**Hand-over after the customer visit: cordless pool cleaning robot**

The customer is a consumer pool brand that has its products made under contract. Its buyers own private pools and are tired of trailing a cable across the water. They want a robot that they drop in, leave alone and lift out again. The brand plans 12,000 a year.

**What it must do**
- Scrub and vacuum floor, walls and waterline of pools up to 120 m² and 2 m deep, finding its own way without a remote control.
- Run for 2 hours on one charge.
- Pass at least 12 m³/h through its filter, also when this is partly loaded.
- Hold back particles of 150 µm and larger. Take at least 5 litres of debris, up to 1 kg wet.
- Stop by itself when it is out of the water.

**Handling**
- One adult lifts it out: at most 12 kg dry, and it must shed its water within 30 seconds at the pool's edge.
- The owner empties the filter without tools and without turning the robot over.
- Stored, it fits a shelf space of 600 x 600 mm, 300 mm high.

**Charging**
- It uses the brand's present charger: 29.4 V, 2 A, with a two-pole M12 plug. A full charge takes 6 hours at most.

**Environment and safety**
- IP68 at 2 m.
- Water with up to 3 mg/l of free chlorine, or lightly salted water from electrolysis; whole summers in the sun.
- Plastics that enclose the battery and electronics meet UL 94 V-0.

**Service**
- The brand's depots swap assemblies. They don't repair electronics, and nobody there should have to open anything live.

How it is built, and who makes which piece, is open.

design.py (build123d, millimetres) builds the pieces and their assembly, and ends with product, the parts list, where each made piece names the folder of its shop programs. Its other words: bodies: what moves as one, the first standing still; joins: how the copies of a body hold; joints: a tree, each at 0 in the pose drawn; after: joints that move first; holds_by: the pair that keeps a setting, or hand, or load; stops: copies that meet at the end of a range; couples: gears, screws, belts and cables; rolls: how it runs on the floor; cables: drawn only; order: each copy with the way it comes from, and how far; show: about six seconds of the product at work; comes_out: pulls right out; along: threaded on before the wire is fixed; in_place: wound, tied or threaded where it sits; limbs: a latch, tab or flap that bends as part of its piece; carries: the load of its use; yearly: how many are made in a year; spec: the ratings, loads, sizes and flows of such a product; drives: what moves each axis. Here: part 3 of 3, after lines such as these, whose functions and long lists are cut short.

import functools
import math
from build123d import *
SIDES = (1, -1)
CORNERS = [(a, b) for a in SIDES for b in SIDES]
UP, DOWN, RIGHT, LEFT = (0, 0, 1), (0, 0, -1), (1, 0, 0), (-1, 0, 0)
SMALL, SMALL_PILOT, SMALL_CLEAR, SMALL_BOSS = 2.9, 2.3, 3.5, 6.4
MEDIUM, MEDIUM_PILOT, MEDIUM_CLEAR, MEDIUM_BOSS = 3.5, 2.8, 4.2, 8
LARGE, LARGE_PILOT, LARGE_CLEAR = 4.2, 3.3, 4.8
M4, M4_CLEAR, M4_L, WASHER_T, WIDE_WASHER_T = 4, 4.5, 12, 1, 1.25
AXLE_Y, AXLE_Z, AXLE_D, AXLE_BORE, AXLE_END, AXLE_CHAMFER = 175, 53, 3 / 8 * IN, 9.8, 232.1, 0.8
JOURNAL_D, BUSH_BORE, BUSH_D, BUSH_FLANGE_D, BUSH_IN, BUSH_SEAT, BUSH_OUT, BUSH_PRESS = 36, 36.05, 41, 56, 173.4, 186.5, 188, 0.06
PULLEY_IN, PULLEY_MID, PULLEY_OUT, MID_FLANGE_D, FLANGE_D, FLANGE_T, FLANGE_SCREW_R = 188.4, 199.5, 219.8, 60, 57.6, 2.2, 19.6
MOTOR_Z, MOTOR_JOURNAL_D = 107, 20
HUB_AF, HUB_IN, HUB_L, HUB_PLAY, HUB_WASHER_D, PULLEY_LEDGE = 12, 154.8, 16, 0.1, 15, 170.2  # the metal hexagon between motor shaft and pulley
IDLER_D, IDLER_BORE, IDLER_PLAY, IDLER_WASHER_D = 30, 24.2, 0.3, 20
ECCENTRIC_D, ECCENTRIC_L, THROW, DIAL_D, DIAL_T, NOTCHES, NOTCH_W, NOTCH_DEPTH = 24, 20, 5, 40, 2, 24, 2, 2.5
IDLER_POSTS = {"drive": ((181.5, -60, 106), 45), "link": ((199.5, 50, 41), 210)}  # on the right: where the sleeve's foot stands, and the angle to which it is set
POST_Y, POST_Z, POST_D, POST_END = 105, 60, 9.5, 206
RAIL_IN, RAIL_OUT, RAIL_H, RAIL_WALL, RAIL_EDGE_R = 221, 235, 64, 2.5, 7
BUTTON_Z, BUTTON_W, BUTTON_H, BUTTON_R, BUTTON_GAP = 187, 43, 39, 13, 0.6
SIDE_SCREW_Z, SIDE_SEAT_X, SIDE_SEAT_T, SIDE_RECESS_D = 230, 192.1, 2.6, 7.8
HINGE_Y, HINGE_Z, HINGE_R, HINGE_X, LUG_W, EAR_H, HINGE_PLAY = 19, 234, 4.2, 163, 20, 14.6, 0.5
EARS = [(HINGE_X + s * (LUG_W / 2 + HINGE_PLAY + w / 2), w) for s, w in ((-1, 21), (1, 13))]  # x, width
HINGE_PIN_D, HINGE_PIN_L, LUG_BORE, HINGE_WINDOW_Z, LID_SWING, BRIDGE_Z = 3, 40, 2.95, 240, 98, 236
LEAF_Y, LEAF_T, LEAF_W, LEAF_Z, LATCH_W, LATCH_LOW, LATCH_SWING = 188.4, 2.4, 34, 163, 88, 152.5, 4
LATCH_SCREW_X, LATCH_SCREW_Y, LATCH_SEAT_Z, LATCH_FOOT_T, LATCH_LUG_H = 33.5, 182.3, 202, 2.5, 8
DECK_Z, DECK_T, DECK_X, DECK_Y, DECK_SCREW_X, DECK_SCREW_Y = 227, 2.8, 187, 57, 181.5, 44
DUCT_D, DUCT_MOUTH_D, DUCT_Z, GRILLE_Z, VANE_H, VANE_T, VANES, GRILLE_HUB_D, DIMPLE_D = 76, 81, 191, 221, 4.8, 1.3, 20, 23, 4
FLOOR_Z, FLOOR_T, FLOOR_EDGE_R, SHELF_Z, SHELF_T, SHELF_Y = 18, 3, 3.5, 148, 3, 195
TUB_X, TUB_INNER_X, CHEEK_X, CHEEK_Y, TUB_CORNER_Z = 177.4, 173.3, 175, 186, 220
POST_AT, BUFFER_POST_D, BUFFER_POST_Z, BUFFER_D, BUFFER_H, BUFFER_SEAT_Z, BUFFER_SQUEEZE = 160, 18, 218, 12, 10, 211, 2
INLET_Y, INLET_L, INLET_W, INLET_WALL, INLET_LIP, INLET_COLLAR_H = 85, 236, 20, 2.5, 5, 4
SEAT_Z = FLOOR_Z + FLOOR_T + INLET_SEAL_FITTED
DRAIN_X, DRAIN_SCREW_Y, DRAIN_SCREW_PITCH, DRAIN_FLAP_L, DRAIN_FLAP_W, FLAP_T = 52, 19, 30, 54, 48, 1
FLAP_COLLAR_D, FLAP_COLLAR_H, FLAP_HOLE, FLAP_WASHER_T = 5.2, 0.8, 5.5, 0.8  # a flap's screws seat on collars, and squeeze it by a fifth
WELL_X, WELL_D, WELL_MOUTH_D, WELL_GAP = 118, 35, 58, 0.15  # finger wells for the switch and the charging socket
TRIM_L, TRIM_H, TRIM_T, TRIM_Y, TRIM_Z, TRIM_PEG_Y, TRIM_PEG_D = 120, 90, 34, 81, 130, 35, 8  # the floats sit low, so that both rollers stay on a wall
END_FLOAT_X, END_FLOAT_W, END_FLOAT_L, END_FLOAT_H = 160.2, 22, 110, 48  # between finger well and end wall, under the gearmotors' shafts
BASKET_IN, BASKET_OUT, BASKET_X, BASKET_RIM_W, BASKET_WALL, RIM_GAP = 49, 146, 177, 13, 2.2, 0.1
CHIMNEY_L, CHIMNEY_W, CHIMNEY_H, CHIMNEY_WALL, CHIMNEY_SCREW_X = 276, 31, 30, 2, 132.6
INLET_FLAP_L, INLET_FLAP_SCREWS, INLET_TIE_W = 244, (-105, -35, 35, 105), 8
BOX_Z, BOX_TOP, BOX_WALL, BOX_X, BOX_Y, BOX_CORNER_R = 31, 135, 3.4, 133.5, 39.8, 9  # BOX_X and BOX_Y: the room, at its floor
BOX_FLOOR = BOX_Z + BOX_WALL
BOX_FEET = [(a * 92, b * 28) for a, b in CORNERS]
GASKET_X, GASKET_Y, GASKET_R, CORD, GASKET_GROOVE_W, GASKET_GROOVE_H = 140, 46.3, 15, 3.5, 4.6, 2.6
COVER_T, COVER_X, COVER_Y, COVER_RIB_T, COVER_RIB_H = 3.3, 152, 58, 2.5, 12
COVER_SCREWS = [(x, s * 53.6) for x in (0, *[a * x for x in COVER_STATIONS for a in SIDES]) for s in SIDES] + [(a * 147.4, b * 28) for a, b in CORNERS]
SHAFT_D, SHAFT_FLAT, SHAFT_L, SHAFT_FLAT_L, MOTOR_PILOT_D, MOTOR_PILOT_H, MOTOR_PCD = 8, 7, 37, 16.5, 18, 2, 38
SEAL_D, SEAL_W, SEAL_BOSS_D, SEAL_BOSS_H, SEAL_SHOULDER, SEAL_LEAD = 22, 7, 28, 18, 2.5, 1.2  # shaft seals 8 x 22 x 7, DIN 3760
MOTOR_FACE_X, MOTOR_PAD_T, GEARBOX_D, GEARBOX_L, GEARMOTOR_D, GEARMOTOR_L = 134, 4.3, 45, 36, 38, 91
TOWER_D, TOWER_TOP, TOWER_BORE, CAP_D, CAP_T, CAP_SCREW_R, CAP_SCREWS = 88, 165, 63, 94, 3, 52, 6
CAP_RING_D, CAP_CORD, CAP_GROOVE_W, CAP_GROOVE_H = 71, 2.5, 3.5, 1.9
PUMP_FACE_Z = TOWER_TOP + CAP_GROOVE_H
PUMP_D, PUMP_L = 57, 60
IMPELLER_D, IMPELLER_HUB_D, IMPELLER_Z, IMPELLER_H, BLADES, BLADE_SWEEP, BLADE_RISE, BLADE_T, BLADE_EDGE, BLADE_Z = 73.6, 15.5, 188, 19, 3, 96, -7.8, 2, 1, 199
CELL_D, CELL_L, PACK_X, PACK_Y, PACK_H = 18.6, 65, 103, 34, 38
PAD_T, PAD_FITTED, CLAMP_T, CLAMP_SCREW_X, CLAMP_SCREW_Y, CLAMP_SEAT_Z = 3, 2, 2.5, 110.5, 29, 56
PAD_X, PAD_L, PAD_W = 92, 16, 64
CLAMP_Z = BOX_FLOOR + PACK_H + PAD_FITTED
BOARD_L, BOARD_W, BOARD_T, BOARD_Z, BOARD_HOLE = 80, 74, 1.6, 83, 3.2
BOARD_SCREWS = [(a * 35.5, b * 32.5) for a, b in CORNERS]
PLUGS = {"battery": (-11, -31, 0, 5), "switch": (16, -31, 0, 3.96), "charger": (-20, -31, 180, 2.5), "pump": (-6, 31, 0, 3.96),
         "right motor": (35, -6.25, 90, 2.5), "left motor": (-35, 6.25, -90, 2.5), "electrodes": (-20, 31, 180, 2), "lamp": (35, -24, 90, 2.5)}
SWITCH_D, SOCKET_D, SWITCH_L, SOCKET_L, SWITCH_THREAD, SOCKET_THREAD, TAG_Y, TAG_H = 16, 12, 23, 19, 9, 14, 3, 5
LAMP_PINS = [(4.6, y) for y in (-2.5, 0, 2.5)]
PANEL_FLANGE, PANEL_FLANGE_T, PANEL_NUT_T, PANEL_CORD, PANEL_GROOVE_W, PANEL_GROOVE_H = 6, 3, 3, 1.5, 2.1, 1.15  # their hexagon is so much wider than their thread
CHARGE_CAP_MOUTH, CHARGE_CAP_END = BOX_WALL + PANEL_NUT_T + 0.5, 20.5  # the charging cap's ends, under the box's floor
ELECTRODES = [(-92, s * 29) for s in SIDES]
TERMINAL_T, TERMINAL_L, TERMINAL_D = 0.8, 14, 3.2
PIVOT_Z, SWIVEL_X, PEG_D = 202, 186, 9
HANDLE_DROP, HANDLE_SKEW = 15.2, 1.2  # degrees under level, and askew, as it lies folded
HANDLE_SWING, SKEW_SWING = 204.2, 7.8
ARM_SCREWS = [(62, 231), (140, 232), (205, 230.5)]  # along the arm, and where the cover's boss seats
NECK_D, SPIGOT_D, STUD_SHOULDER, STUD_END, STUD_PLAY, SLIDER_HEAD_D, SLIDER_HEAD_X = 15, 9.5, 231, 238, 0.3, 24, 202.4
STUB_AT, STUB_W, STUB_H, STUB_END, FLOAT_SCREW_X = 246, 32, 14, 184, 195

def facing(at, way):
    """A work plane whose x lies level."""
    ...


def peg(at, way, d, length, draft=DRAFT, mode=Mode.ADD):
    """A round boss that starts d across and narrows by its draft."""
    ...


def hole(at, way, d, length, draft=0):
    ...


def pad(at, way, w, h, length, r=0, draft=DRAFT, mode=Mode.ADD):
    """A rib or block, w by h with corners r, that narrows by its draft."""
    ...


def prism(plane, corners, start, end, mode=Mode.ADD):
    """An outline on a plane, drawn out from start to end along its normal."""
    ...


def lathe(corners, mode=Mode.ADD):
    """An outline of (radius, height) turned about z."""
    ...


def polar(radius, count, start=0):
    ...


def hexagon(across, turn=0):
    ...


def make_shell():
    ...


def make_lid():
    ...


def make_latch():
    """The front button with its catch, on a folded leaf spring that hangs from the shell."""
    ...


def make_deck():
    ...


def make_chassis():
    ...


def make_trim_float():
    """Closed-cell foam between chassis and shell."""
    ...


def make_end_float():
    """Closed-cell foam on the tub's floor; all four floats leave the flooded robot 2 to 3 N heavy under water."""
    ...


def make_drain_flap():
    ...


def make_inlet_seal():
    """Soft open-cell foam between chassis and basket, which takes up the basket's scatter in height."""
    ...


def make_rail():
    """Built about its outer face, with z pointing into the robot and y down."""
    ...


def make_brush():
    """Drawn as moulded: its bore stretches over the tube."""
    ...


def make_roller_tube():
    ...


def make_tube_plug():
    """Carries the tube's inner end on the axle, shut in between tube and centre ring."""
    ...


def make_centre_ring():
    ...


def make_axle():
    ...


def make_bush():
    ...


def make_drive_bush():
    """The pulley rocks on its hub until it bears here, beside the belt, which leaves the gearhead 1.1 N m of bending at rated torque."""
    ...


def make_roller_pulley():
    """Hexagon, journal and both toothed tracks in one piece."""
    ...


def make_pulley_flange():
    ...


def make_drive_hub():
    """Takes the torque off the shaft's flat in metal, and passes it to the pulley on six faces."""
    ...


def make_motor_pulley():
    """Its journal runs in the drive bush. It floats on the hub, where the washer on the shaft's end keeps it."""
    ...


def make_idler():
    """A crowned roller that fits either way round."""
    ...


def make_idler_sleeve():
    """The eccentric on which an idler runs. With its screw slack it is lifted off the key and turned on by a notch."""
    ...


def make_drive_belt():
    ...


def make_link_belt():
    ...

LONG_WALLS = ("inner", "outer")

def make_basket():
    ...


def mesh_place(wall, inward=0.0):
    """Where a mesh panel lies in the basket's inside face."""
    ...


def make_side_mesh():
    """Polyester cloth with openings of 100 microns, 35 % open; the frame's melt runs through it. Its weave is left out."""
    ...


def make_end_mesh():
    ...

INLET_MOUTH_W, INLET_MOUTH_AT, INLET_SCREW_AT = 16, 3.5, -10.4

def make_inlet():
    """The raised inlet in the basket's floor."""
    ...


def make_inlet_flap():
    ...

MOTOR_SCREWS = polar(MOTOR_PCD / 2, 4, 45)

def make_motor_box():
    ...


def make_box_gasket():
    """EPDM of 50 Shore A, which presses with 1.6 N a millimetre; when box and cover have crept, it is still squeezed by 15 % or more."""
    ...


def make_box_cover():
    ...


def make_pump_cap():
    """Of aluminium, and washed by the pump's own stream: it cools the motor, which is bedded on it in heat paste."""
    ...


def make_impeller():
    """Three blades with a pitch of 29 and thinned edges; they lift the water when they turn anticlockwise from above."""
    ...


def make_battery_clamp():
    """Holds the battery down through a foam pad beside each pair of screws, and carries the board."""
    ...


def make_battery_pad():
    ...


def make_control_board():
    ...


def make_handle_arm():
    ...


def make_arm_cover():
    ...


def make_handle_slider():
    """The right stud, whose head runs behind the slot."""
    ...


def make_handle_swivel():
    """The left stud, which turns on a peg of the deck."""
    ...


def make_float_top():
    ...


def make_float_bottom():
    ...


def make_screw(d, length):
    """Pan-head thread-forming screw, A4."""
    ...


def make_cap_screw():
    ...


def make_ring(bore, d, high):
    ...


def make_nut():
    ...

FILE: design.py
def make_hinge_pin():
    """Centre-grooved pin, ISO 8742; the lips that its grooves raise to 3.15 are left out."""
    with BuildPart() as part:
        peg((0, 0, 0), UP, HINGE_PIN_D, HINGE_PIN_L, 0)
        chamfer(part.edges().filter_by(GeomType.CIRCLE), 0.3)
        with Locations((0, 0, HINGE_PIN_L / 2)), PolarLocations(HINGE_PIN_D / 2, 3):
            Box(0.6, 0.4, HINGE_PIN_L / 3, mode=Mode.SUBTRACT)
    return part.part


def make_ring_terminal():
    with BuildPart() as part:
        with BuildSketch():
            Circle(4)
            Rectangle(TERMINAL_L / 2 + 1, 2.4, align=(Align.MAX, Align.CENTER))
            Circle(2.15, mode=Mode.SUBTRACT)
        extrude(amount=TERMINAL_T)
        peg((-TERMINAL_L, 0, TERMINAL_D / 2 + 0.1), (1, 0, 0), TERMINAL_D, TERMINAL_L / 2 + 1, 0)
    return part.part


def make_buffer():
    with BuildPart() as part:
        peg((0, 0, 0), UP, BUFFER_D, BUFFER_H, 0)
        fillet(part.edges().filter_by(GeomType.CIRCLE), 1)
    return part.part


def make_shaft_seal():
    with BuildPart() as part:
        lip, case = SHAFT_D / 2 - 0.1, SEAL_D / 2 + 0.1
        lathe([(lip + 0.6, 0), (case, 0), (case, SEAL_W), (case - 1.8, SEAL_W), (case - 1.8, 1.8), (lip + 2.4, 1.8), (lip + 2.4, 6), (lip + 0.8, 6), (lip, 5), (lip, 4), (lip + 0.6, 2.5)])
    return part.part


def make_o_ring(bore, cord):
    with BuildPart() as part:
        Torus((bore + cord) / 2, cord / 2)
    return part.part


def motor_face():
    """The pilot, tapped holes and shaft bore that all three motors share."""
    peg((0, 0, 0), UP, MOTOR_PILOT_D, MOTOR_PILOT_H, 0)
    hole((0, 0, MOTOR_PILOT_H), DOWN, SHAFT_D + 0.1, MOTOR_PILOT_H + 24)
    for x, y in MOTOR_SCREWS:
        hole((x, y, 0), DOWN, M4, 10)


def make_gearmotor():
    with BuildPart() as part:
        box, can, back = GEARBOX_D / 2, GEARMOTOR_D / 2, -GEARMOTOR_L
        lathe([(0, 0), (box - 0.5, 0), (box, -0.5), (box, -GEARBOX_L), (can, -GEARBOX_L - 1), (can, back + 10), (can - 2, back + 9), (can - 2, back + 1), (can - 3, back), (0, back)])
        motor_face()
    return part.part


def make_pump_motor():
    with BuildPart() as part:
        r = PUMP_D / 2
        lathe([(0, 0), (r - 1, 0), (r, -1), (r, -10), (r - 0.6, -10), (r - 0.6, 16 - PUMP_L), (r, 16 - PUMP_L), (r, 2 - PUMP_L), (r - 2, -PUMP_L), (0, -PUMP_L)])
        motor_face()
    return part.part


def make_motor_shaft():
    """Its end is chamfered and its flat runs out in a ramp, so that it passes the seals' lips."""
    flat, start = SHAFT_FLAT - SHAFT_D / 2, SHAFT_L - SHAFT_FLAT_L
    with BuildPart() as part:
        lathe([(0, -23.9), (SHAFT_D / 2, -23.9), (SHAFT_D / 2, SHAFT_L - 2), (SHAFT_D / 2 - 0.7, SHAFT_L), (0, SHAFT_L)])
        prism(Plane.XZ, [(flat, SHAFT_L), (flat, start), (flat + 1.5, start - 2.6), (flat + 1.5, SHAFT_L)], -SHAFT_D, SHAFT_D, Mode.SUBTRACT)
        hole((0, 0, SHAFT_L), DOWN, M4, M4_L)
    return part.part


def make_battery():
    """21 cells of size 18650 in two layers, with their protection board, in shrink sleeve."""
    with BuildPart() as part:
        with BuildSketch(Plane.XZ):
            with Locations((0, PACK_H / 2)):
                RectangleRounded(2 * PACK_X - 6, PACK_H - 6, 6)
                with GridLocations((2 * PACK_X - CELL_D) / 10, PACK_H - CELL_D, 11, 2):
                    Circle(CELL_D / 2)
        extrude(amount=CELL_L / 2, both=True)
        for s in SIDES:
            pad((0, s * CELL_L / 2, PACK_H / 2), (0, s, 0), 2 * PACK_X, PACK_H, PACK_Y - CELL_L / 2, 6, draft=0)
    return part.part


def panel_part(d, thread_l, body_l):
    """A sealed switch or socket that is fitted from behind; z = 0 is the face of its hexagon, and its thread points down."""
    with BuildPart() as part:
        extrude(hexagon(d + PANEL_FLANGE, 90), PANEL_FLANGE_T)
        lathe([(0, -thread_l), (d / 2 - 0.5, -thread_l), (d / 2, 0.5 - thread_l), (d / 2, 0), (d / 2 - 1, 0), (d / 2 - 1, body_l), (0, body_l)])
        for s in SIDES:
            pad((0, s * TAG_Y, body_l), UP, 2.8, 0.6, TAG_H, draft=0)
    return part.part


def make_switch():
    with BuildPart() as part:
        add(panel_part(SWITCH_D, SWITCH_THREAD, SWITCH_L))
        peg((0, 0, -SWITCH_THREAD), DOWN, 14, 0.6, 0)  # the ring light
        peg((0, 0, -SWITCH_THREAD), DOWN, 11, 2, 0)
        for x, y in LAMP_PINS:
            peg((x, y, SWITCH_L), UP, 1, TAG_H, 0)
    return part.part


def make_charge_socket():
    with BuildPart() as part:
        add(panel_part(SOCKET_D, SOCKET_THREAD, SOCKET_L))
        hole((0, 0, -SOCKET_THREAD), UP, 8, 8)
    return part.part


def make_charge_cap():
    """Its gasket is drawn as one with it."""
    with BuildPart() as part:
        with BuildSketch(Plane.XY.offset(-CHARGE_CAP_MOUTH)):
            Circle(9)
            with PolarLocations(9.6, 12):
                Circle(1.2, mode=Mode.SUBTRACT)
        extrude(amount=CHARGE_CAP_MOUTH - CHARGE_CAP_END)
        hole((0, 0, -CHARGE_CAP_MOUTH), DOWN, SOCKET_D, SOCKET_THREAD - CHARGE_CAP_MOUTH)
    return part.part


def make_panel_nut(d):
    with BuildPart() as part:
        extrude(hexagon(d + 3), PANEL_NUT_T)
        hole((0, 0, 0), UP, d, PANEL_NUT_T)
    return part.part


def make_desiccant():
    with BuildPart() as part:
        Box(44, 11, 30, align=(Align.CENTER, Align.CENTER, Align.MIN))
        fillet(part.edges().group_by(Axis.Z)[-1] + part.edges().filter_by(Axis.Z), 4)
    return part.part


# Places

def at(point, way):
    return Location(facing(point, way))


HALF_TURN = Location((0, 0, 0), (0, 0, 180))
ENDS = (Location(), HALF_TURN)  # all but the handle, its slot and the sealed unit's fittings is the same when turned end for end
ROLLER_CORNERS = {"front right": (1, -1), "rear left": (-1, 1), "rear right": (1, 1), "front left": (-1, -1)}
ROLLERS = [at((0, b * AXLE_Y, AXLE_Z), (a, 0, 0)) for a, b in ROLLER_CORNERS.values()]
SLEEVES = [end * at(foot, (1, 0, 0)) * Rot(0, 0, angle) for foot, angle in IDLER_POSTS.values() for end in ENDS]
IDLERS = [sleeve * Pos(THROW, 0, (DIAL_T + ECCENTRIC_L) / 2) for sleeve in SLEEVES]
SWITCH, SOCKET = [Pos(s * WELL_X, 0, BOX_FLOOR) for s in SIDES]
DRIVES = [end * at((0, 0, MOTOR_Z), (1, 0, 0)) for end in ENDS]
GEARMOTORS = [drive * Pos(0, 0, MOTOR_FACE_X) for drive in DRIVES]
PUMP = Pos(0, 0, PUMP_FACE_Z)
BASKETS = (HALF_TURN, Location())
INLETS = [basket * Pos(0, INLET_Y, SEAT_Z + BASKET_WALL) for basket in BASKETS]
DRAINS = [end * Pos(DRAIN_X, 1, FLOOR_Z - FLAP_T) for end in ENDS]
SKEWED = Pos(-SWIVEL_X, 0, PIVOT_Z) * Rot(0, 0, HANDLE_SKEW) * Pos(SWIVEL_X, 0, 0)
HANDLE = SKEWED * Rot(-HANDLE_DROP, 0, 0)
ARMS = (HANDLE, HANDLE * Rot(0, 180, 0))

if __name__ == "__main__":
    small, medium, large, long_screw, cap_screw = make_screw(SMALL, 9.5), make_screw(MEDIUM, 13), make_screw(LARGE, 16), make_screw(MEDIUM, 25), make_cap_screw()
    seal_washer, pivot_washer, nut = make_ring(M4 + 0.1, 9, WASHER_T), make_ring(4.3, 12, WASHER_T), make_nut()
    idler_washer, hub_washer = [make_ring(4.3, d, WIDE_WASHER_T) for d in (IDLER_WASHER_D, HUB_WASHER_D)]
    flap_washer, terminal = make_ring(3.2, 9, FLAP_WASHER_T), make_ring_terminal()
    gearmotor, shaft, seal, pin, buffer = make_gearmotor(), make_motor_shaft(), make_shaft_seal(), make_hinge_pin(), make_buffer()
    sealed_screws = [*[motor * Pos(x, y, MOTOR_PAD_T) for motor in GEARMOTORS for x, y in MOTOR_SCREWS], *[PUMP * Pos(x, y, CAP_T) for x, y in MOTOR_SCREWS]]
    electrodes = [Pos(x, y, BOX_TOP + COVER_T) for x, y in ELECTRODES]
    drain_screws = [drain * at((s * DRAIN_SCREW_PITCH / 2, DRAIN_SCREW_Y - 1, FLAP_T - FLAP_COLLAR_H), DOWN) for drain in DRAINS for s in SIDES]

    flap_screws = [inlet * Pos(x, INLET_SCREW_AT, CHIMNEY_H + FLAP_COLLAR_H) for inlet in INLETS for x in INLET_FLAP_SCREWS]
    assembly = Compound(children=[
        Location() * make_chassis(),  # Chassis-1
        Location() * make_shell(),  # Shell-1
        Location() * make_deck(),  # Deck-1
        *[end * make_lid() for end in ENDS],  # Lid
        *[end * at((s * HINGE_X - HINGE_PIN_L / 2, -HINGE_Y, HINGE_Z), (1, 0, 0)) * pin for end in ENDS for s in SIDES],  # Hinge pin
        *[end * make_latch() for end in ENDS],  # Latch
        *[end * at((s * LATCH_SCREW_X, -LATCH_SCREW_Y, LATCH_SEAT_Z - LATCH_FOOT_T), DOWN) * small for end in ENDS for s in SIDES],  # Latch screw
        *[end * Pos(0, -POST_AT, BUFFER_SEAT_Z) * buffer for end in ENDS],  # Lid buffer
        *[Pos(a * DECK_SCREW_X, b * DECK_SCREW_Y, DECK_Z) * medium for a, b in CORNERS],  # Deck screw
        *[end * at((SIDE_SEAT_X + SIDE_SEAT_T, 0, SIDE_SCREW_Z), (1, 0, 0)) * medium for end in ENDS],  # Side screw
        *[end * at((RAIL_OUT, 0, AXLE_Z), (-1, 0, 0)) * make_rail() for end in ENDS],  # Rail
        *[end * at((POST_END + RAIL_WALL, s * POST_Y, POST_Z), (1, 0, 0)) * large for end in ENDS for s in SIDES],  # Rail screw
        *[end * at((TUB_X, TRIM_Y, TRIM_Z), (1, 0, 0)) * make_trim_float() for end in ENDS],  # Trim float
        *[end * Pos(END_FLOAT_X, 0, FLOOR_Z + FLOOR_T) * make_end_float() for end in ENDS],  # End float
        *[basket * Pos(0, INLET_Y, FLOOR_Z + FLOOR_T) * make_inlet_seal() for basket in BASKETS],  # Inlet seal
        *[drain * make_drain_flap() for drain in DRAINS],  # Drain flap
        *[place * flap_washer for place in drain_screws],  # Drain washer
        *[place * Pos(0, 0, FLAP_WASHER_T) * small for place in drain_screws],  # Drain screw
        *[roller * make_brush() for roller in ROLLERS],  # Brush
        *[roller * make_roller_tube() for roller in ROLLERS],  # Roller tube
        *[roller * make_tube_plug() for roller in ROLLERS],  # Tube plug
        *[roller * make_bush() for roller in ROLLERS],  # Bush
        *[roller * make_roller_pulley() for roller in ROLLERS],  # Roller pulley
        *[roller * make_pulley_flange() for roller in ROLLERS],  # Pulley flange
        *[roller * Pos(x, y, PULLEY_OUT + FLANGE_T) * small for roller in ROLLERS for x, y in polar(FLANGE_SCREW_R, 3)],  # Flange screw
        *[roller * make_centre_ring() for roller in ROLLERS[:2]],  # Centre ring
        *[roller * make_axle() for roller in ROLLERS[:2]],  # Axle
        *[drive * make_drive_bush() for drive in DRIVES],  # Drive bush
        *[drive * make_drive_hub() for drive in DRIVES],  # Drive hub
        *[drive * make_motor_pulley() for drive in DRIVES],  # Motor pulley
        *[motor * Pos(0, 0, SHAFT_L) * hub_washer for motor in GEARMOTORS],  # Pulley washer
        *[motor * Pos(0, 0, SHAFT_L + WIDE_WASHER_T) * cap_screw for motor in GEARMOTORS],  # Pulley screw, thread lock
        *[idler * make_idler() for idler in IDLERS],  # Idler
        *[sleeve * make_idler_sleeve() for sleeve in SLEEVES],  # Idler sleeve
        *[sleeve * Pos(0, 0, ECCENTRIC_L) * idler_washer for sleeve in SLEEVES],  # Idler washer
        *[sleeve * Pos(0, 0, ECCENTRIC_L + WIDE_WASHER_T) * large for sleeve in SLEEVES],  # Idler screw
        *[end * make_drive_belt() for end in ENDS],  # Drive belt
        *[end * make_link_belt() for end in ENDS],  # Link belt
        Location() * make_motor_box(),  # Motor box-1
        *[at((x, y, FLOOR_Z), DOWN) * medium for x, y in BOX_FEET],  # Box screw
        Pos(0, 0, BOX_TOP - GASKET_GROOVE_H + CORD / 2) * make_box_gasket(),  # Box gasket-1
        Location() * make_box_cover(),  # Box cover-1
        *[Pos(x, y, BOX_TOP + COVER_T) * medium for x, y in COVER_SCREWS],  # Cover screw
        Location() * make_pump_cap(),  # Pump cap-1
        Pos(0, 0, PUMP_FACE_Z - CAP_CORD / 2) * make_o_ring(CAP_RING_D, CAP_CORD),  # Cap O-ring-1
        *[Pos(x, y, PUMP_FACE_Z + CAP_T) * medium for x, y in polar(CAP_SCREW_R, CAP_SCREWS)],  # Cap screw
        *[motor * gearmotor for motor in GEARMOTORS],  # Gearmotor
        *[motor * shaft for motor in GEARMOTORS],  # Gearmotor shaft
        PUMP * make_pump_motor(),  # Pump motor-1
        PUMP * shaft,  # Pump shaft-1
        *[motor * Pos(0, 0, SEAL_SHOULDER + k * SEAL_W) * seal for motor in (*GEARMOTORS, PUMP) for k in range(2)],  # Shaft seal
        *[place * seal_washer for place in sealed_screws + electrodes],  # Sealing washer
        *[place * Pos(0, 0, WASHER_T) * cap_screw for place in sealed_screws],  # Motor screw, nylon patch
        *[place * Pos(0, 0, WASHER_T) * cap_screw for place in electrodes],  # Water electrode
        *[at((x, y, BOX_TOP), DOWN) * terminal for x, y in ELECTRODES],  # Ring terminal
        *[at((x, y, BOX_TOP - TERMINAL_T), DOWN) * nut for x, y in ELECTRODES],  # Electrode nut
        Location() * make_impeller(),  # Impeller-1
        Pos(0, 0, IMPELLER_Z + IMPELLER_H) * cap_screw,  # Impeller screw, thread lock-1
        Pos(0, 0, BOX_FLOOR) * make_battery(),  # Battery-1
        *[Pos(s * PAD_X, 0, CLAMP_Z - PAD_T) * make_battery_pad() for s in SIDES],  # Battery pad
        Location() * make_battery_clamp(),  # Battery clamp-1
        *[Pos(a * CLAMP_SCREW_X, b * CLAMP_SCREW_Y, CLAMP_SEAT_Z + CLAMP_T) * medium for a, b in CORNERS],  # Clamp screw
        Pos(0, 0, BOARD_Z) * make_control_board(),  # Control board-1
        *[Pos(x, y, BOARD_Z + BOARD_T) * small for x, y in BOARD_SCREWS],  # Board screw
        SWITCH * make_switch(),  # Main switch-1
        SWITCH * Pos(0, 0, -PANEL_GROOVE_H / 2) * make_o_ring(SWITCH_D, PANEL_CORD),  # Switch seal-1
        SWITCH * Pos(0, 0, -BOX_WALL - PANEL_NUT_T) * make_panel_nut(SWITCH_D),  # Switch nut-1
        SOCKET * make_charge_socket(),  # Charging socket-1
        SOCKET * Pos(0, 0, -PANEL_GROOVE_H / 2) * make_o_ring(SOCKET_D, PANEL_CORD),  # Socket seal-1
        SOCKET * Pos(0, 0, -BOX_WALL - PANEL_NUT_T) * make_panel_nut(SOCKET_D),  # Socket nut-1
        SOCKET * make_charge_cap(),  # Charging cap-1
        Pos(-72, 30, CLAMP_Z + CLAMP_T) * make_desiccant(),  # Desiccant-1
        *[basket * make_basket() for basket in BASKETS],  # Basket
        *[basket * mesh_place(wall) * make_side_mesh() for basket in BASKETS for wall in LONG_WALLS],  # Side filter mesh
        *[basket * mesh_place(wall) * make_end_mesh() for basket in BASKETS for wall in SIDES],  # End filter mesh
        *[inlet * make_inlet() for inlet in INLETS],  # Inlet
        *[inlet * at((s * CHIMNEY_SCREW_X, 0, -BASKET_WALL), DOWN) * medium for inlet in INLETS for s in SIDES],  # Inlet screw
        *[inlet * Pos(0, 0, CHIMNEY_H) * make_inlet_flap() for inlet in INLETS],  # Inlet flap
        *[place * flap_washer for place in flap_screws],  # Flap washer
        *[place * Pos(0, 0, FLAP_WASHER_T) * small for place in flap_screws],  # Flap screw
        SKEWED * HALF_TURN * make_handle_swivel(),  # Handle swivel-1
        HANDLE * make_handle_slider(),  # Handle slider-1
        *[arm * make_handle_arm() for arm in ARMS],  # Handle arm
        *[arm * make_arm_cover() for arm in ARMS],  # Arm cover
        *[arm * at((seat - 2, y, 0), (-1, 0, 0)) * small for arm in ARMS for y, seat in ARM_SCREWS],  # Arm screw
        *[arm * at((x, 0, 0), (1, 0, 0)) * pivot_washer for arm, x in zip(ARMS, (STUD_END, STUD_END + STUD_PLAY))],  # Pivot washer
        *[arm * at((x + WASHER_T, 0, 0), (1, 0, 0)) * large for arm, x in zip(ARMS, (STUD_END, STUD_END + STUD_PLAY))],  # Pivot screw
        HANDLE * make_float_top(),  # Float top-1
        HANDLE * Rot(0, 180, 0) * make_float_bottom(),  # Float bottom-1
        *[HANDLE * Pos(s * FLOAT_SCREW_X, STUB_AT, STUB_H / 2 + 2.5) * long_screw for s in SIDES],  # Float screw
    ])


def spot(place, *point):
    return [round(v, 3) for v in (place * Pos(*point)).position]


def way_of(place, *way):
    return [round(v, 5) for v in (place * Pos(*way)).position - place.position]


def copies(name, *numbers):
    return [f"{name}-{n}" for n in numbers]


def every(name, count):
    return copies(name, *range(1, count + 1))


def put(names, way, travel, **more):
    return {"put": [names] if isinstance(names, str) else names, "from": list(way), "travel": travel, **more}


def with_washers(first, last):
    return [f"@sealed screw {k}" for k in range(first, last + 1)]


def made(name, material, finish, **more):
    return {name: {"folder": name.lower().replace(" ", "_"), "material": material, "finish": finish, **more}}


def stainless(size, *names):
    return {name: {"bought": size, "material": "stainless steel 316", "finish": "stainless steel"} for name in names}


def tapped(d, pitch, start, end, male=False):
    return {"male": male, "d": d, "pitch": pitch, "from": list(start), "to": list(end)}


def plug_pin(plug, number):
    x, y, angle, pitch = PLUGS[plug]
    dx, dy = polar((number - 1) * pitch, 1, angle)[0]
    return x + dx, y + dy


def lead(d, colour, start, way, via, plug, number):
    """A wire from a terminal, by way of some points, down into its plug on the board."""
    points = [Vector(p) for p in (start, *via, *[(*plug_pin(plug, number), BOARD_Z + BOARD_T + h) for h in (9, 0)])]
    ways = [Vector(way), *[(b - a).normalized() + (c - b).normalized() for a, b, c in zip(points, points[1:-2], points[2:])], Vector(DOWN), Vector(DOWN)]
    return {"d": d, "finish": f"{colour} plastic", "through": [["frame", [round(v, 2) for v in p], [round(v, 3) for v in w.normalized()]] for p, w in zip(points, ways)]}


def pump_lead(number, d, colour):
    """It lies in a loop, long enough to be plugged in while the cover is off."""
    (x, y), bend = plug_pin("pump", number), 5.8 + 2.4 * number
    turn_x, turn_z = 80, 115
    high, low = turn_z + bend, turn_z - bend
    loop = [(40, y, high), (turn_x - 8, y, high), *[(turn_x + u, y, turn_z - v) for u, v in polar(bend, 8, -90)[:5]], (turn_x - 8, y, low), (x + low - BOARD_Z - 9, y, low)]
    return lead(d, colour, (*polar(PUMP_D / 2 - 0.6, 1, 45)[0], high), (*polar(1, 1, 45)[0], 0), loop, "pump", number)


def electrode_lead(electrode, onward, number):
    """From its ring terminal it turns back, for the same reason."""
    x, y, z, bend = electrode[0] - TERMINAL_L, electrode[1], BOX_TOP - TERMINAL_D / 2 - 0.1, 7
    loop = [(x - 6 - u, y, z - bend - v) for u, v in polar(bend, 8, -90)[:5]]
    return lead(1.2, "white", (x, y, z), (-1, 0, 0), [*loop, (x + 4, y, z - 2 * bend), *onward], "electrodes", number)


BLUE, GREY, BLACK, WHITE, PALE, AMBER = "#2f8fe0 plastic", "#8b8e91 plastic", "black plastic", "white plastic", "#d5d6d2 plastic", "#c2a23e plastic"
GEARMOTOR = "geared DC motor 45 mm, 24 V 15 W, 36:1, 85 rpm, 1.3 N m, with Hall encoder"
PUMP_MOTOR = "brushless DC motor 57 mm, 24 V 50 W, 2700 rpm, 0.18 N m, with driver and Hall encoder"
MOTOR_THREADS = [tapped(M4, 0.7, (x, y, 0), (x, y, -10)) for x, y in MOTOR_SCREWS]
SHAFT_THREAD = [tapped(M4, 0.7, (0, 0, SHAFT_L), (0, 0, SHAFT_L - M4_L))]
OUTWARD = [(a, 0, 0) for a, _ in ROLLER_CORNERS.values()]
SIDE_NAMES, END_NAMES = ("right", "left"), ("front", "rear")
IDLER_NAMES = [f"{side} {name} idler" for name in IDLER_POSTS for side in SIDE_NAMES]
UPRIGHT = 90 + HANDLE_DROP

# Supply: the battery, 25.9 V (29.4 V full), 3.5 A in use and 5.7 A with both drives jammed, through a 10 A fuse and the main switch, which cuts all drives; 3.3 V, 0.1 A from a converter on the board.
# Charger: 29.4 V, 2 A from the socket through a diode to the fuse. It also feeds the converter, with the main switch on or off; the controller senses it and stops the drives.
# Pump motor: 25.9 V, 2.7 A to its own driver, with a speed input that a resistor holds low, and a pulse output. Gearmotors: one DRV8871 each, limited to 1.5 A, or 2.4 N m, which the belt's teeth bear; Hall encoders on 3.3 V.
# Water electrodes: to an analogue input; out of the water all motors stop. The tilt sensor sits on the board.
# Ring light in the main switch: two outputs, 3.3 V, 6 mA each; green when on or charged, red while charging, flashing when flat or faulty.
# Heat: the pump motor's 19 W pass through the wetted aluminium cap, 1.5 W/K from can to water, so it runs 13 K over the pool. The other 9 W leave through the box, whose air runs 8 K over it.
# A worn battery is not changed alone: the sealed unit is exchanged as a whole. The robot is charged lying on a rail.
SWITCH_TAG, SOCKET_TAG = BOX_FLOOR + SWITCH_L + TAG_H, BOX_FLOOR + SOCKET_L + TAG_H
# Each lead ends in a keyed plug, whose housing is left out, as is the controller's program
CABLES = [
    lead(2.2, "red", (-PACK_X, -8, 58), (-1, 0, 0), [(-111, -9, 66), (-111, -15, 79), (-102, -26, 90), (-70, -30, 101), (-20, -31, 109), (-9, -31, 104)], "battery", 2),
    lead(2.2, "black", (-PACK_X, -13, 58), (-1, 0, 0), [(-110.5, -13.5, 66), (-109, -17.5, 77), (-100, -27, 86.5), (-70, -30, 97.5), (-24, -31, 105.5), (-14, -31, 101.5)], "battery", 1),
    lead(2.2, "red", (WELL_X, TAG_Y, SWITCH_TAG), UP, [(117, -3, 75), (109, -21, 86), (80, -30, 101), (30, -31, 109), (19, -31, 104)], "switch", 1),
    lead(2.2, "red", (WELL_X, -TAG_Y, SWITCH_TAG), UP, [(116, -9, 74), (106, -25, 83.5), (80, -30, 97.5), (33, -31, 105.5), (23, -31, 101.5)], "switch", 2),
    lead(1.6, "red", (-WELL_X, TAG_Y, SOCKET_TAG), UP, [(-120, -3, 74), (-117, -23, 84), (-100, -35, 92), (-36, -35, 103), (-23, -32.5, 100)], "charger", 1),
    lead(1.6, "black", (-WELL_X, -TAG_Y, SOCKET_TAG), UP, [(-120, -9, 73), (-116, -26, 82), (-100, -35, 89), (-37, -35, 100.5), (-25.5, -32.5, 98.5)], "charger", 2),
    *[lead(1.2, colour, (WELL_X + x, y, SWITCH_TAG), UP, [(WELL_X + 3 + 1.5 * n, y - 6, 75), (WELL_X + 1.5 * n - 2, -27, 83 + n), (100, -35.5, 86 + 2 * n), (62, -35.5, 95 + 2 * n), (42, plug_pin("lamp", n)[1] - 4, 100 + 1.5 * n)], "lamp", n)
      for n, ((x, y), colour) in enumerate(zip(LAMP_PINS, ("green", "black", "orange")), 1)],
    *[pump_lead(n, d, colour) for n, (d, colour) in enumerate(((1.8, "red"), (1.8, "black"), (1.2, "blue"), (1.2, "yellow")), 1)],
    *[lead(1.3, colour, (s * (MOTOR_FACE_X - GEARMOTOR_L), plug_pin(plug, n)[1], MOTOR_Z + 10), (-s, 0, 0), [(s * 35.5, plug_pin(plug, n)[1], MOTOR_Z + 2)], plug, n)
      for s, plug in zip(SIDES, ("right motor", "left motor")) for n, colour in enumerate(("red", "white", "blue", "black", "yellow", "green"), 1)],
    electrode_lead(ELECTRODES[0], [(-45, 31, 114), (-27, 31, 106)], 2),
    electrode_lead(ELECTRODES[1], [(-85, -27, 121), (-66, -14, 127), (-52, 6, 129), (-37, 24, 122), (-23, 30, 107)], 1),
]

product = {
    "name": "Cordless pool cleaning robot",
    "yearly": 12000,
    "pieces": {
        **made("Chassis", "ABS", BLACK), **made("Shell", "ASA", BLUE), **made("Deck", "ASA", BLUE), **made("Lid", "ASA", BLUE), **made("Latch", "ASA", BLUE),
        **made("Rail", "ASA", GREY), **made("Trim float", "foam", "black foam"), **made("End float", "foam", "black foam"), **made("Drain flap", "rubber EPDM", "black rubber"), **made("Inlet seal", "foam", "black foam"),
        **made("Brush", "TPE", "black rubber"), **made("Roller tube", "ABS", WHITE), **made("Tube plug", "acetal (POM)", BLACK), **made("Bush", "acetal (POM)", BLACK),
        **made("Roller pulley", "PP-GF30", WHITE), **made("Pulley flange", "acetal (POM)", WHITE), **made("Centre ring", "ASA", "#74777b plastic"),
        **made("Axle", "stainless steel 316", "stainless steel"), **made("Motor pulley", "PP-GF30", WHITE), **made("Drive bush", "acetal (POM)", BLACK),
        **made("Drive hub", "sintered stainless steel", "stainless steel"), **made("Idler", "acetal (POM)", WHITE), **made("Idler sleeve", "PP-GF30", WHITE),
        **made("Motor box", "PC-ABS V0", PALE), **made("Box gasket", "rubber EPDM", "black rubber"), **made("Box cover", "PC-ABS V0", PALE), **made("Pump cap", "aluminium A380", "#d5d6d2 paint"),
        **made("Impeller", "PP-GF30", "#b9b4a8 plastic"), **made("Battery pad", "foam", "black foam"), **made("Battery clamp", "ABS V0", BLACK), **made("Control board", "FR4", "green"),
        **made("Basket", "PP", WHITE), **made("Side filter mesh", "fabric", "#9aa0a5 fabric"), **made("End filter mesh", "fabric", "#9aa0a5 fabric"),
        **made("Inlet", "PP", "#3a3f42 plastic"), **made("Inlet flap", "rubber EPDM", "black rubber"),
        **made("Handle swivel", "acetal (POM)", BLUE), **made("Handle slider", "acetal (POM)", BLUE), **made("Handle arm", "ASA", BLUE), **made("Arm cover", "ASA", BLUE),
        **made("Float top", "ASA", GREY), **made("Float bottom", "ASA", GREY),
        **stainless("TAPPING 2.9x9.5", "Latch screw", "Drain screw", "Flange screw", "Board screw", "Flap screw", "Arm screw"),
        **stainless("TAPPING 3.5x13", "Deck screw", "Side screw", "Box screw", "Cover screw", "Cap screw", "Clamp screw", "Inlet screw"),
        **stainless("TAPPING 4.2x16", "Rail screw", "Pivot screw", "Idler screw"), **stainless("TAPPING 3.5x25", "Float screw"),
        **stainless("ISO4762 M4x12", "Pulley screw, thread lock", "Motor screw, nylon patch", "Impeller screw, thread lock", "Water electrode"), **stainless("ISO10511 M4", "Electrode nut"),
        **stainless("centre-grooved pin ISO 8742, 3 x 40", "Hinge pin"), **stainless("self-centring bonded sealing washer M4 x 9, EPDM lip", "Sealing washer"),
        **stainless("large washer DIN 9021 M4", "Pivot washer"), **stainless("large washer DIN 9021 M3", "Drain washer", "Flap washer"),
        **stainless("mudguard washer 4.3 x 20 x 1.25", "Idler washer"), **stainless("mudguard washer 4.3 x 15 x 1.25", "Pulley washer"),
        "Ring terminal": {"bought": "crimp ring terminal M4, tinned, for 0.5 mm2", "material": "copper", "finish": "tin"},
        "Cap O-ring": {"bought": "ORING 71x2.5", "material": "rubber EPDM", "finish": "black rubber"},
        "Shaft seal": {"bought": "radial shaft seal DIN 3760 8x22x7, FKM, stainless spring", "material": "rubber FKM", "finish": "black rubber", "grams": 4},
        "Lid buffer": {"bought": "sponge rubber buffer 12x10, closed-cell EPDM", "material": "foam", "finish": "black foam"},
        "Drive belt": {"bought": "toothed belt T5 x 500, 10 wide, polyurethane with aramid cords", "material": "TPU", "finish": AMBER, "grams": 11},
        "Link belt": {"bought": "toothed belt T5 x 875, 16 wide, polyurethane with aramid cords", "material": "TPU", "finish": AMBER, "grams": 31},
        "Gearmotor": {"bought": GEARMOTOR, "material": "steel", "finish": "zinc steel", "grams": 520, "threads": MOTOR_THREADS},
        "Gearmotor shaft": {"bought": GEARMOTOR, "material": "stainless steel 316", "finish": "stainless steel", "grams": 23, "threads": SHAFT_THREAD},
        "Pump motor": {"bought": PUMP_MOTOR, "material": "steel", "finish": "blackened steel", "grams": 620, "threads": MOTOR_THREADS},
        "Pump shaft": {"bought": PUMP_MOTOR, "material": "stainless steel 316", "finish": "stainless steel", "grams": 23, "threads": SHAFT_THREAD},
        "Battery": {"bought": "lithium-ion battery pack 7S3P 25.9 V 9.6 Ah, with protection board and thermistor", "finish": "#2456a8 plastic", "grams": 1100},
        "Main switch": {"bought": "latching push switch 16 mm, fitted from behind, IP68, 36 V 10 A, with red and green ring light 3 V", "material": "stainless steel 316", "finish": "stainless steel", "grams": 24,
                        "threads": [tapped(SWITCH_D, 1, (0, 0, 0), (0, 0, -SWITCH_THREAD), True)]},
        **{name: {"bought": f"ORING {d}x{PANEL_CORD}", "material": "rubber EPDM", "finish": "black rubber"} for name, d in (("Switch seal", SWITCH_D), ("Socket seal", SOCKET_D))},
        "Switch nut": {"bought": "panel nut M16 x 1", "material": "stainless steel 316", "finish": "stainless steel", "threads": [tapped(SWITCH_D, 1, (0, 0, 0), (0, 0, PANEL_NUT_T))]},
        "Charging socket": {"bought": "charging socket M12, fitted from behind, two poles, IP68, 36 V 4 A", "material": "PBT-GF30", "finish": BLACK, "grams": 9,
                            "threads": [tapped(SOCKET_D, 1, (0, 0, 0), (0, 0, -SOCKET_THREAD), True)]},
        "Socket nut": {"bought": "panel nut M12 x 1", "material": "stainless steel 316", "finish": "stainless steel", "threads": [tapped(SOCKET_D, 1, (0, 0, 0), (0, 0, PANEL_NUT_T))]},
        "Charging cap": {"bought": "sealing cap M12 x 1, IP68, with gasket", "material": "PBT-GF30", "finish": BLACK, "grams": 3, "threads": [tapped(SOCKET_D, 1, (0, 0, -CHARGE_CAP_MOUTH), (0, 0, -SOCKET_THREAD))]},
        "Desiccant": {"bought": "silica gel sachet 10 g, self-adhesive", "material": "paper", "finish": "#c9a36a paint", "grams": 10},
    },
    "bodies": {
        "frame": ["Chassis-1"],
        **{f"{name} roller": [f"Brush-{k}", f"Roller tube-{k}", f"Tube plug-{k}", f"Roller pulley-{k}", f"Pulley flange-{k}", *copies("Flange screw", 3 * k - 2, 3 * k - 1, 3 * k)] for k, name in enumerate(ROLLER_CORNERS, 1)},
        **{f"{side} drive output": [f"Gearmotor shaft-{k}", f"Drive hub-{k}", f"Motor pulley-{k}", f"Pulley washer-{k}", f"Pulley screw, thread lock-{k}"] for k, side in enumerate(SIDE_NAMES, 1)},
        **{name: [f"Idler-{k}"] for k, name in enumerate(IDLER_NAMES, 1)},
        **{f"{end} ring": [f"Centre ring-{k}"] for k, end in enumerate(END_NAMES, 1)},
        **{f"{end} lid": [f"Lid-{k}"] for k, end in enumerate(END_NAMES, 1)},
        **{f"{end} basket": [f"Basket-{k}", f"Inlet-{k}", f"Inlet flap-{k}", *[f"{name}-{n}" for name in ("Side filter mesh", "End filter mesh", "Inlet screw") for n in (2 * k - 1, 2 * k)], *[f"{name}-{n}" for name in ("Flap washer", "Flap screw") for n in range(4 * k - 3, 4 * k + 1)]]
           for k, end in enumerate(END_NAMES, 1)},
        "impeller": ["Pump shaft-1", "Impeller-1", "Impeller screw, thread lock-1"],
        "swivel": ["Handle swivel-1", "Pivot washer-2", "Pivot screw-2"],
        "handle": ["Handle slider-1", "Pivot washer-1", "Pivot screw-1", "Float top-1", "Float bottom-1", *every("Handle arm", 2), *every("Arm cover", 2), *every("Arm screw", 6), *every("Float screw", 2)],
    },
    "joins": [
        *[[f"Hinge pin-{k}", "Deck-1", "press"] for k in range(1, 5)],
        *[[f"Lid buffer-{k}", "Chassis-1", "press"] for k in (1, 2)],
        *[[f"Trim float-{k}", "Chassis-1", "press"] for k in (1, 2)],
        *[[bush, "Chassis-1", "press"] for bush in (*every("Bush", 4), *every("Drive bush", 2))],
        *[[f"Inlet seal-{k}", "Chassis-1", "glue"] for k in (1, 2)],
        *[[f"End float-{k}", "Chassis-1", "glue"] for k in (1, 2)],
        *[[f"Shaft seal-{k}", "Motor box-1" if k < 5 else "Pump cap-1", "press"] for k in range(1, 7)],
        *[[f"{name}-{k}", f"Basket-{(k + 1) // 2}", "overmould"] for name in ("Side filter mesh", "End filter mesh") for k in range(1, 5)],
        ["Float top-1", "Float bottom-1", "weld"], ["Desiccant-1", "Battery clamp-1", "glue"], *[[f"Battery pad-{k}", "Battery clamp-1", "glue"] for k in (1, 2)],
    ],
    "joints": [
        *[{"name": f"{name} roller", "type": "hinge", "on": "frame", "moves": f"{name} roller", "at": [a * BUSH_SEAT, b * AXLE_Y, AXLE_Z], "axis": [1, 0, 0]} for name, (a, b) in ROLLER_CORNERS.items()],
        *[{"name": f"{side} drive output", "type": "hinge", "on": "frame", "moves": f"{side} drive output", "at": [s * MOTOR_FACE_X, 0, MOTOR_Z], "axis": [1, 0, 0]} for side, s in zip(SIDE_NAMES, SIDES)],
        *[{"name": name, "type": "hinge", "on": "frame", "moves": name, "at": spot(idler, 0, 0, 0), "axis": [1, 0, 0]} for name, idler in zip(IDLER_NAMES, IDLERS)],
        *[{"name": f"{end} ring", "type": "hinge", "on": "frame", "moves": f"{end} ring", "at": [0, -s * AXLE_Y, AXLE_Z], "axis": [1, 0, 0]} for end, s in zip(END_NAMES, SIDES)],
        {"name": "impeller", "type": "hinge", "on": "frame", "moves": "impeller", "at": [0, 0, PUMP_FACE_Z], "axis": [0, 0, 1]},
        *[{"name": f"{end} lid", "type": "hinge", "on": "frame", "moves": f"{end} lid", "at": [HINGE_X, -s * HINGE_Y, HINGE_Z], "axis": [-s, 0, 0], "range": [0, LID_SWING], "after": {f"{end} latch": LATCH_SWING}, "holds_by": "hand"}
          for end, s in zip(END_NAMES, SIDES)],
        *[{"name": f"{end} basket", "type": "slide", "on": "frame", "moves": f"{end} basket", "at": [0, -s * INLET_Y, SEAT_Z], "axis": [0, 0, 1], "range": [0, 220], "after": {f"{end} latch": LATCH_SWING, f"{end} lid": LID_SWING}, "comes_out": True, "holds_by": "hand"}
          for end, s in zip(END_NAMES, SIDES)],
        # The right stud bears in its slot and slides 108 along it, which swings the handle askew about the left one; in water the float moves both joints
        {"name": "handle slide", "type": "hinge", "on": "frame", "moves": "swivel", "at": [-SWIVEL_X, 0, PIVOT_Z], "axis": [0, 0, 1], "range": [-SKEW_SWING - HANDLE_SKEW, SKEW_SWING - HANDLE_SKEW], "after": {"handle pivot": UPRIGHT}, "holds_by": "hand"},
        {"name": "handle pivot", "type": "hinge", "on": "swivel", "moves": "handle", "at": spot(SKEWED, -STUD_SHOULDER, 0, 0), "axis": way_of(SKEWED, 1, 0, 0), "range": [0, HANDLE_SWING], "holds_by": "hand"},
    ],
    "stops": [
        *[{"joint": f"{end} lid", "at": angle, "between": [f"Lid-{k}", other]} for k, end in enumerate(END_NAMES, 1) for angle, other in ((0, "Shell-1"), (LID_SWING, "Deck-1"))],
        *[{"joint": f"{end} latch", "at": LATCH_SWING, "between": [f"{end} latch", "Chassis-1"]} for end in END_NAMES],
        {"joint": "handle pivot", "at": 0, "between": ["Float bottom-1", "Shell-1"]}, {"joint": "handle pivot", "at": HANDLE_SWING, "between": ["Float top-1", "Shell-1"]},
        *[{"joint": "handle slide", "at": s * SKEW_SWING - HANDLE_SKEW, "between": ["Handle slider-1", "Shell-1"]} for s in SIDES],
    ],
    "limbs": [
        *[{"name": f"{end} latch", "of": f"Latch-{k}", "box": [[-BUTTON_W / 2 - 0.7, -205, LEAF_Z], [BUTTON_W / 2 + 0.7, -POST_AT, 220]], "at": spot(place, 0, LEAF_T / 2 - LEAF_Y, LEAF_Z), "axis": way_of(place, -1, 0, 0), "range": [0, LATCH_SWING]}
          for k, (end, place) in enumerate(zip(END_NAMES, ENDS), 1)],
        *[{"name": f"{end} inlet flap", "of": f"Inlet flap-{k}", "box": [[-130, -5, -1], [130, 20, 3]], "at": spot(place, 0, -5, CHIMNEY_H + FLAP_T), "axis": way_of(place, 1, 0, 0), "range": [0, 60]}
          for k, (end, place) in enumerate(zip(END_NAMES, INLETS), 1)],
        *[{"name": f"{side} drain flap", "of": f"Drain flap-{k}", "box": [[-30, -30, -1], [30, 11, 3]], "at": spot(place, 0, 11, 0), "axis": way_of(place, 1, 0, 0), "range": [0, 25]}
          for k, (side, place) in enumerate(zip(SIDE_NAMES, DRAINS), 1)],
    ],
    "couples": [
        *[couple for k, (side, driven, towed) in enumerate((("right", "front right roller", "rear right roller"), ("left", "rear left roller", "front left roller")), 1) for couple in (
            {"follows": f"{side} drive output", "drive": driven, "between": [f"Motor pulley-{k}", f"Roller pulley-{k}"], "belt": f"Drive belt-{k}"},
            {"follows": f"{side} drive idler", "drive": driven, "between": [f"Idler-{k}", f"Roller pulley-{k}"], "belt": f"Drive belt-{k}", "crossed": True},
            {"follows": f"{side} link idler", "drive": driven, "between": [f"Idler-{k + 2}", f"Roller pulley-{k}"], "belt": f"Link belt-{k}", "crossed": True},
            {"follows": towed, "drive": driven, "between": [f"Roller pulley-{k + 2}", f"Roller pulley-{k}"], "belt": f"Link belt-{k}"})],
    ],
    "rolls": {"along": [0, -1, 0], "wheels": [[f"{name} roller", f"Brush-{k}"] for k, name in enumerate(ROLLER_CORNERS, 1)]},
    "drives": [
        *[{"joint": joint, "by": [f"Gearmotor-{k}", f"Gearmotor shaft-{k}"], "rated": 2.3, "peak": 4.3, "speed": 270} for k, joint in enumerate(("front right roller", "rear left roller"), 1)],
        {"joint": "impeller", "by": ["Pump motor-1", "Pump shaft-1"], "rated": 0.18, "peak": 0.4, "speed": 16200},
    ],
    "cables": CABLES,
    "order": [
        # A sealing washer's lip keeps it on its screw
        *[{"group": f"sealed screw {k}", "steps": [{"put": [screw]}, put(f"Sealing washer-{k}", way, 15)]}
          for k, (screw, way) in enumerate(zip([*every("Motor screw, nylon patch", 12), *every("Water electrode", 2)], [(-1, 0, 0)] * 4 + [(1, 0, 0)] * 4 + [DOWN] * 6), 1)],
        {"group": "pump", "steps": [
            {"put": ["Pump cap-1"]}, put("Shaft seal-5", UP, 20), put("Shaft seal-6", UP, 12), put(["Pump motor-1", "Pump shaft-1"], DOWN, 45),
            put(with_washers(9, 12), UP, 30), put("Impeller-1", UP, 25), put("Impeller screw, thread lock-1", UP, 20)]},
        {"group": "cover", "steps": [
            {"put": ["Box cover-1"]}, put(with_washers(13, 14), UP, 30), put(every("Ring terminal", 2), DOWN, 15), put(every("Electrode nut", 2), DOWN, 15),
            put("Cap O-ring-1", UP, 10), put("@pump", UP, 65), put(every("Cap screw", CAP_SCREWS), UP, 45)]},
        {"group": "clamp", "steps": [{"put": ["Battery clamp-1"]}, put(every("Battery pad", 2), DOWN, 15), put("Desiccant-1", UP, 10)]},

        {"group": "sealed unit", "steps": [
            {"put": ["Motor box-1"]},
            *[put(f"Shaft seal-{k}", OUTWARD[(k - 1) // 2], 22) for k in range(1, 5)],
            put(["Switch seal-1", "Socket seal-1"], UP, 105), put(["Main switch-1", "Charging socket-1"], UP, 120), put(["Switch nut-1", "Socket nut-1"], DOWN, 20), put("Charging cap-1", DOWN, 15),
            put("Battery-1", UP, 100), put("@clamp", UP, 80), put(every("Clamp screw", 4), UP, 90),
            *[step for k, s in enumerate(SIDES, 1) for step in (
                {"put": [f"Gearmotor-{k}", f"Gearmotor shaft-{k}"], "path": [[-s * (SHAFT_L + 2), 0, 0], [0, 0, 60]]},
                put(with_washers(4 * k - 3, 4 * k), (s, 0, 0), 45))],
            put("Control board-1", UP, 55), put(every("Board screw", 4), UP, 60), put("Box gasket-1", UP, 10),
            put("@cover", UP, 35), put(every("Cover screw", len(COVER_SCREWS)), UP, 45)]},  # all leads are plugged in before the cover goes down
        *[{"group": f"roller {k}", "steps": [{"put": [f"Roller tube-{k}"]}, put(f"Brush-{k}", (-a, 0, 0), 160), put(f"Tube plug-{k}", (-a, 0, 0), 15)]} for k, (a, _) in enumerate(ROLLER_CORNERS.values(), 1)],
        *[{"group": f"basket {k}", "steps": [
            {"put": [f"{name}-{n}" for name in ("Side filter mesh", "End filter mesh") for n in (2 * k - 1, 2 * k)]}, put(f"Basket-{k}", DOWN, 200),  # it is moulded over them
            put(f"Inlet-{k}", UP, 210), put(copies("Inlet screw", 2 * k - 1, 2 * k), DOWN, 20), put(f"Inlet flap-{k}", UP, 180),
            *[put(copies(name, *range(4 * k - 3, 4 * k + 1)), UP, 185) for name in ("Flap washer", "Flap screw")]]} for k in (1, 2)],
        *[{"group": f"arm {k}", "steps": [{"put": [f"Handle arm-{k}"]}, put(f"Arm cover-{k}", way_of(arm, 1, 0, 0), 30), put(copies("Arm screw", 3 * k - 2, 3 * k - 1, 3 * k), way_of(arm, -1, 0, 0), 25)]} for k, arm in enumerate(ARMS, 1)],
        {"group": "skin", "steps": [  # nothing is loose in it when it is lowered
            {"put": ["Shell-1"]}, *[put(f"Latch-{k}", (0, s, 0), 40) for k, s in enumerate(SIDES, 1)], put(every("Latch screw", 4), DOWN, 70),
            put("Handle slider-1", way_of(SKEWED, -1, 0, 0), 50), put("@arm 1", way_of(HANDLE, 1, 0, 0), 45), put("Pivot washer-1", way_of(HANDLE, 1, 0, 0), 15), put("Pivot screw-1", way_of(HANDLE, 1, 0, 0), 30)]},
        *[{"group": f"idler {k}", "steps": [{"put": [f"Idler sleeve-{k}"]}, put(f"Idler-{k}", way_of(sleeve, *UP), 20)]} for k, sleeve in enumerate(SLEEVES, 1)],
        {"group": "float", "steps": [{"put": ["Float bottom-1"]}, put("Float top-1", way_of(HANDLE, *UP), 10)]},
        {"put": ["Chassis-1"]},
        put(every("Drain flap", 2), DOWN, 10), put(every("Drain washer", 4), DOWN, 10), put(every("Drain screw", 4), DOWN, 15), put(every("Lid buffer", 2), UP, 20), put(every("Inlet seal", 2), UP, 210), put(every("End float", 2), UP, 210),
        put("@sealed unit", UP, 205),
        *[put(f"Bush-{k}", way, 35) for k, way in enumerate(OUTWARD, 1)],
        *[put(f"@roller {k}", (0, b, 0), 100) for k, (_, b) in enumerate(ROLLER_CORNERS.values(), 1)],
        *[put(f"Centre ring-{k}", (0, -s, 0), 110) for k, s in enumerate(SIDES, 1)],
        *[put(f"Roller pulley-{k}", way, 60) for k, way in enumerate(OUTWARD, 1)],
        put(every("Axle", 2), (1, 0, 0), 470),
        *[step for k, s in enumerate(SIDES, 1) for step in (
            put([f"Drive bush-{k}", f"Drive hub-{k}", f"Trim float-{k}"], (s, 0, 0), 55),
            {"put": [f"Drive belt-{k}"], "in_place": "wound"},  # an endless belt, looped slack over the roller pulley's flange
            put(f"Motor pulley-{k}", (s, 0, 0), 55), put(f"Pulley washer-{k}", (s, 0, 0), 40), put(f"Pulley screw, thread lock-{k}", (s, 0, 0), 50),
            put([f"@idler {k}", f"@idler {k + 2}"], (s, 0, 0), 40), put(f"Link belt-{k}", (s, 0, 0), 35),  # the sleeves go on at their slackest, and are then set
            *[put(copies(name, k, k + 2), (s, 0, 0), 40) for name in ("Idler washer", "Idler screw")])],
        put(every("Box screw", 4), DOWN, 20),  # only now, when the motor pulleys have centred the sealed unit in their bushes
        *[step for k, way in enumerate(OUTWARD, 1) for step in (put(f"Pulley flange-{k}", way, 20), put(copies("Flange screw", 3 * k - 2, 3 * k - 1, 3 * k), way, 20))],
        put("@skin", UP, 200),
        *[step for k, s in enumerate(SIDES, 1) for step in (put(f"Rail-{k}", (s, 0, 0), 40), put(copies("Rail screw", 2 * k - 1, 2 * k), (s, 0, 0), 50))],
        put("Handle swivel-1", way_of(SKEWED, -1, 0, 0), 60),  # it lies on its ledge until the deck's peg finds it
        put("Deck-1", UP, 60), put(every("Deck screw", 4), UP, 35), put("Side screw-2", (-1, 0, 0), 30),
        put("Side screw-1", (1, 0, 0), 30, aside={name: [0, 40, 0] for name in ("Handle slider-1", "Handle arm-1", "Arm cover-1", *every("Arm screw", 3), "Pivot washer-1", "Pivot screw-1")}),
        put(["@basket 1"], UP, 220), put(["@basket 2"], UP, 220),
        *[put(f"Lid-{k}", UP, 45) for k in (1, 2)],
        *[{"put": [f"Hinge pin-{k}"], "path": [[-s * (EARS[0][1] + HINGE_PIN_L - 7), 0, 0], [0, 0, 30]]} for k, s in enumerate((1, -1, -1, 1), 1)],
        put("@float", way_of(HANDLE, -1, 0, 0), 40), put("@arm 2", way_of(HANDLE, -1, 0, 0), 50), put(every("Float screw", 2), way_of(HANDLE, *UP), 45),
        put("Pivot washer-2", way_of(HANDLE, -1, 0, 0), 15), put("Pivot screw-2", way_of(HANDLE, -1, 0, 0), 30),
    ],
    "show": [
        {"move": {"handle pivot": UPRIGHT, "impeller": 720, "front inlet flap": 45, "rear inlet flap": 45}, "seconds": 0.9},
        {"move": {"roll": 333, "impeller": 2880, "handle slide": -SKEW_SWING}, "seconds": 1.5, "steady": True},
        {"move": {"roll": 200, "impeller": 3600, "handle slide": 0}, "seconds": 0.6, "steady": True},
        {"move": {"handle pivot": 0, "front inlet flap": 0, "rear inlet flap": 0}, "seconds": 0.6},
        {"move": {"front latch": LATCH_SWING, "rear latch": LATCH_SWING}, "seconds": 0.3},
        {"move": {"front lid": LID_SWING, "rear lid": LID_SWING}, "seconds": 0.9},
        {"move": {"front basket": 180}, "seconds": 1.2},
    ],
    "carries": [{"on": ["Basket-1", "Basket-2"], "newtons": 10}],
    "spec": {"size": [495, 515, None], "grams": 10370, "volts": 25.9, "watts": 90, "ip": 68, "run_hours": 2, "depth_m": 2,
             "flows": [{"of": "water", "bar": 0.05, "in": [0, -s * INLET_Y, FLOOR_Z], "out": [0, DUCT_D / 3, GRILLE_Z + 3], "open": {f"{end} inlet flap": 60}, "bore": 12} for end, s in zip(END_NAMES, SIDES)]},
}
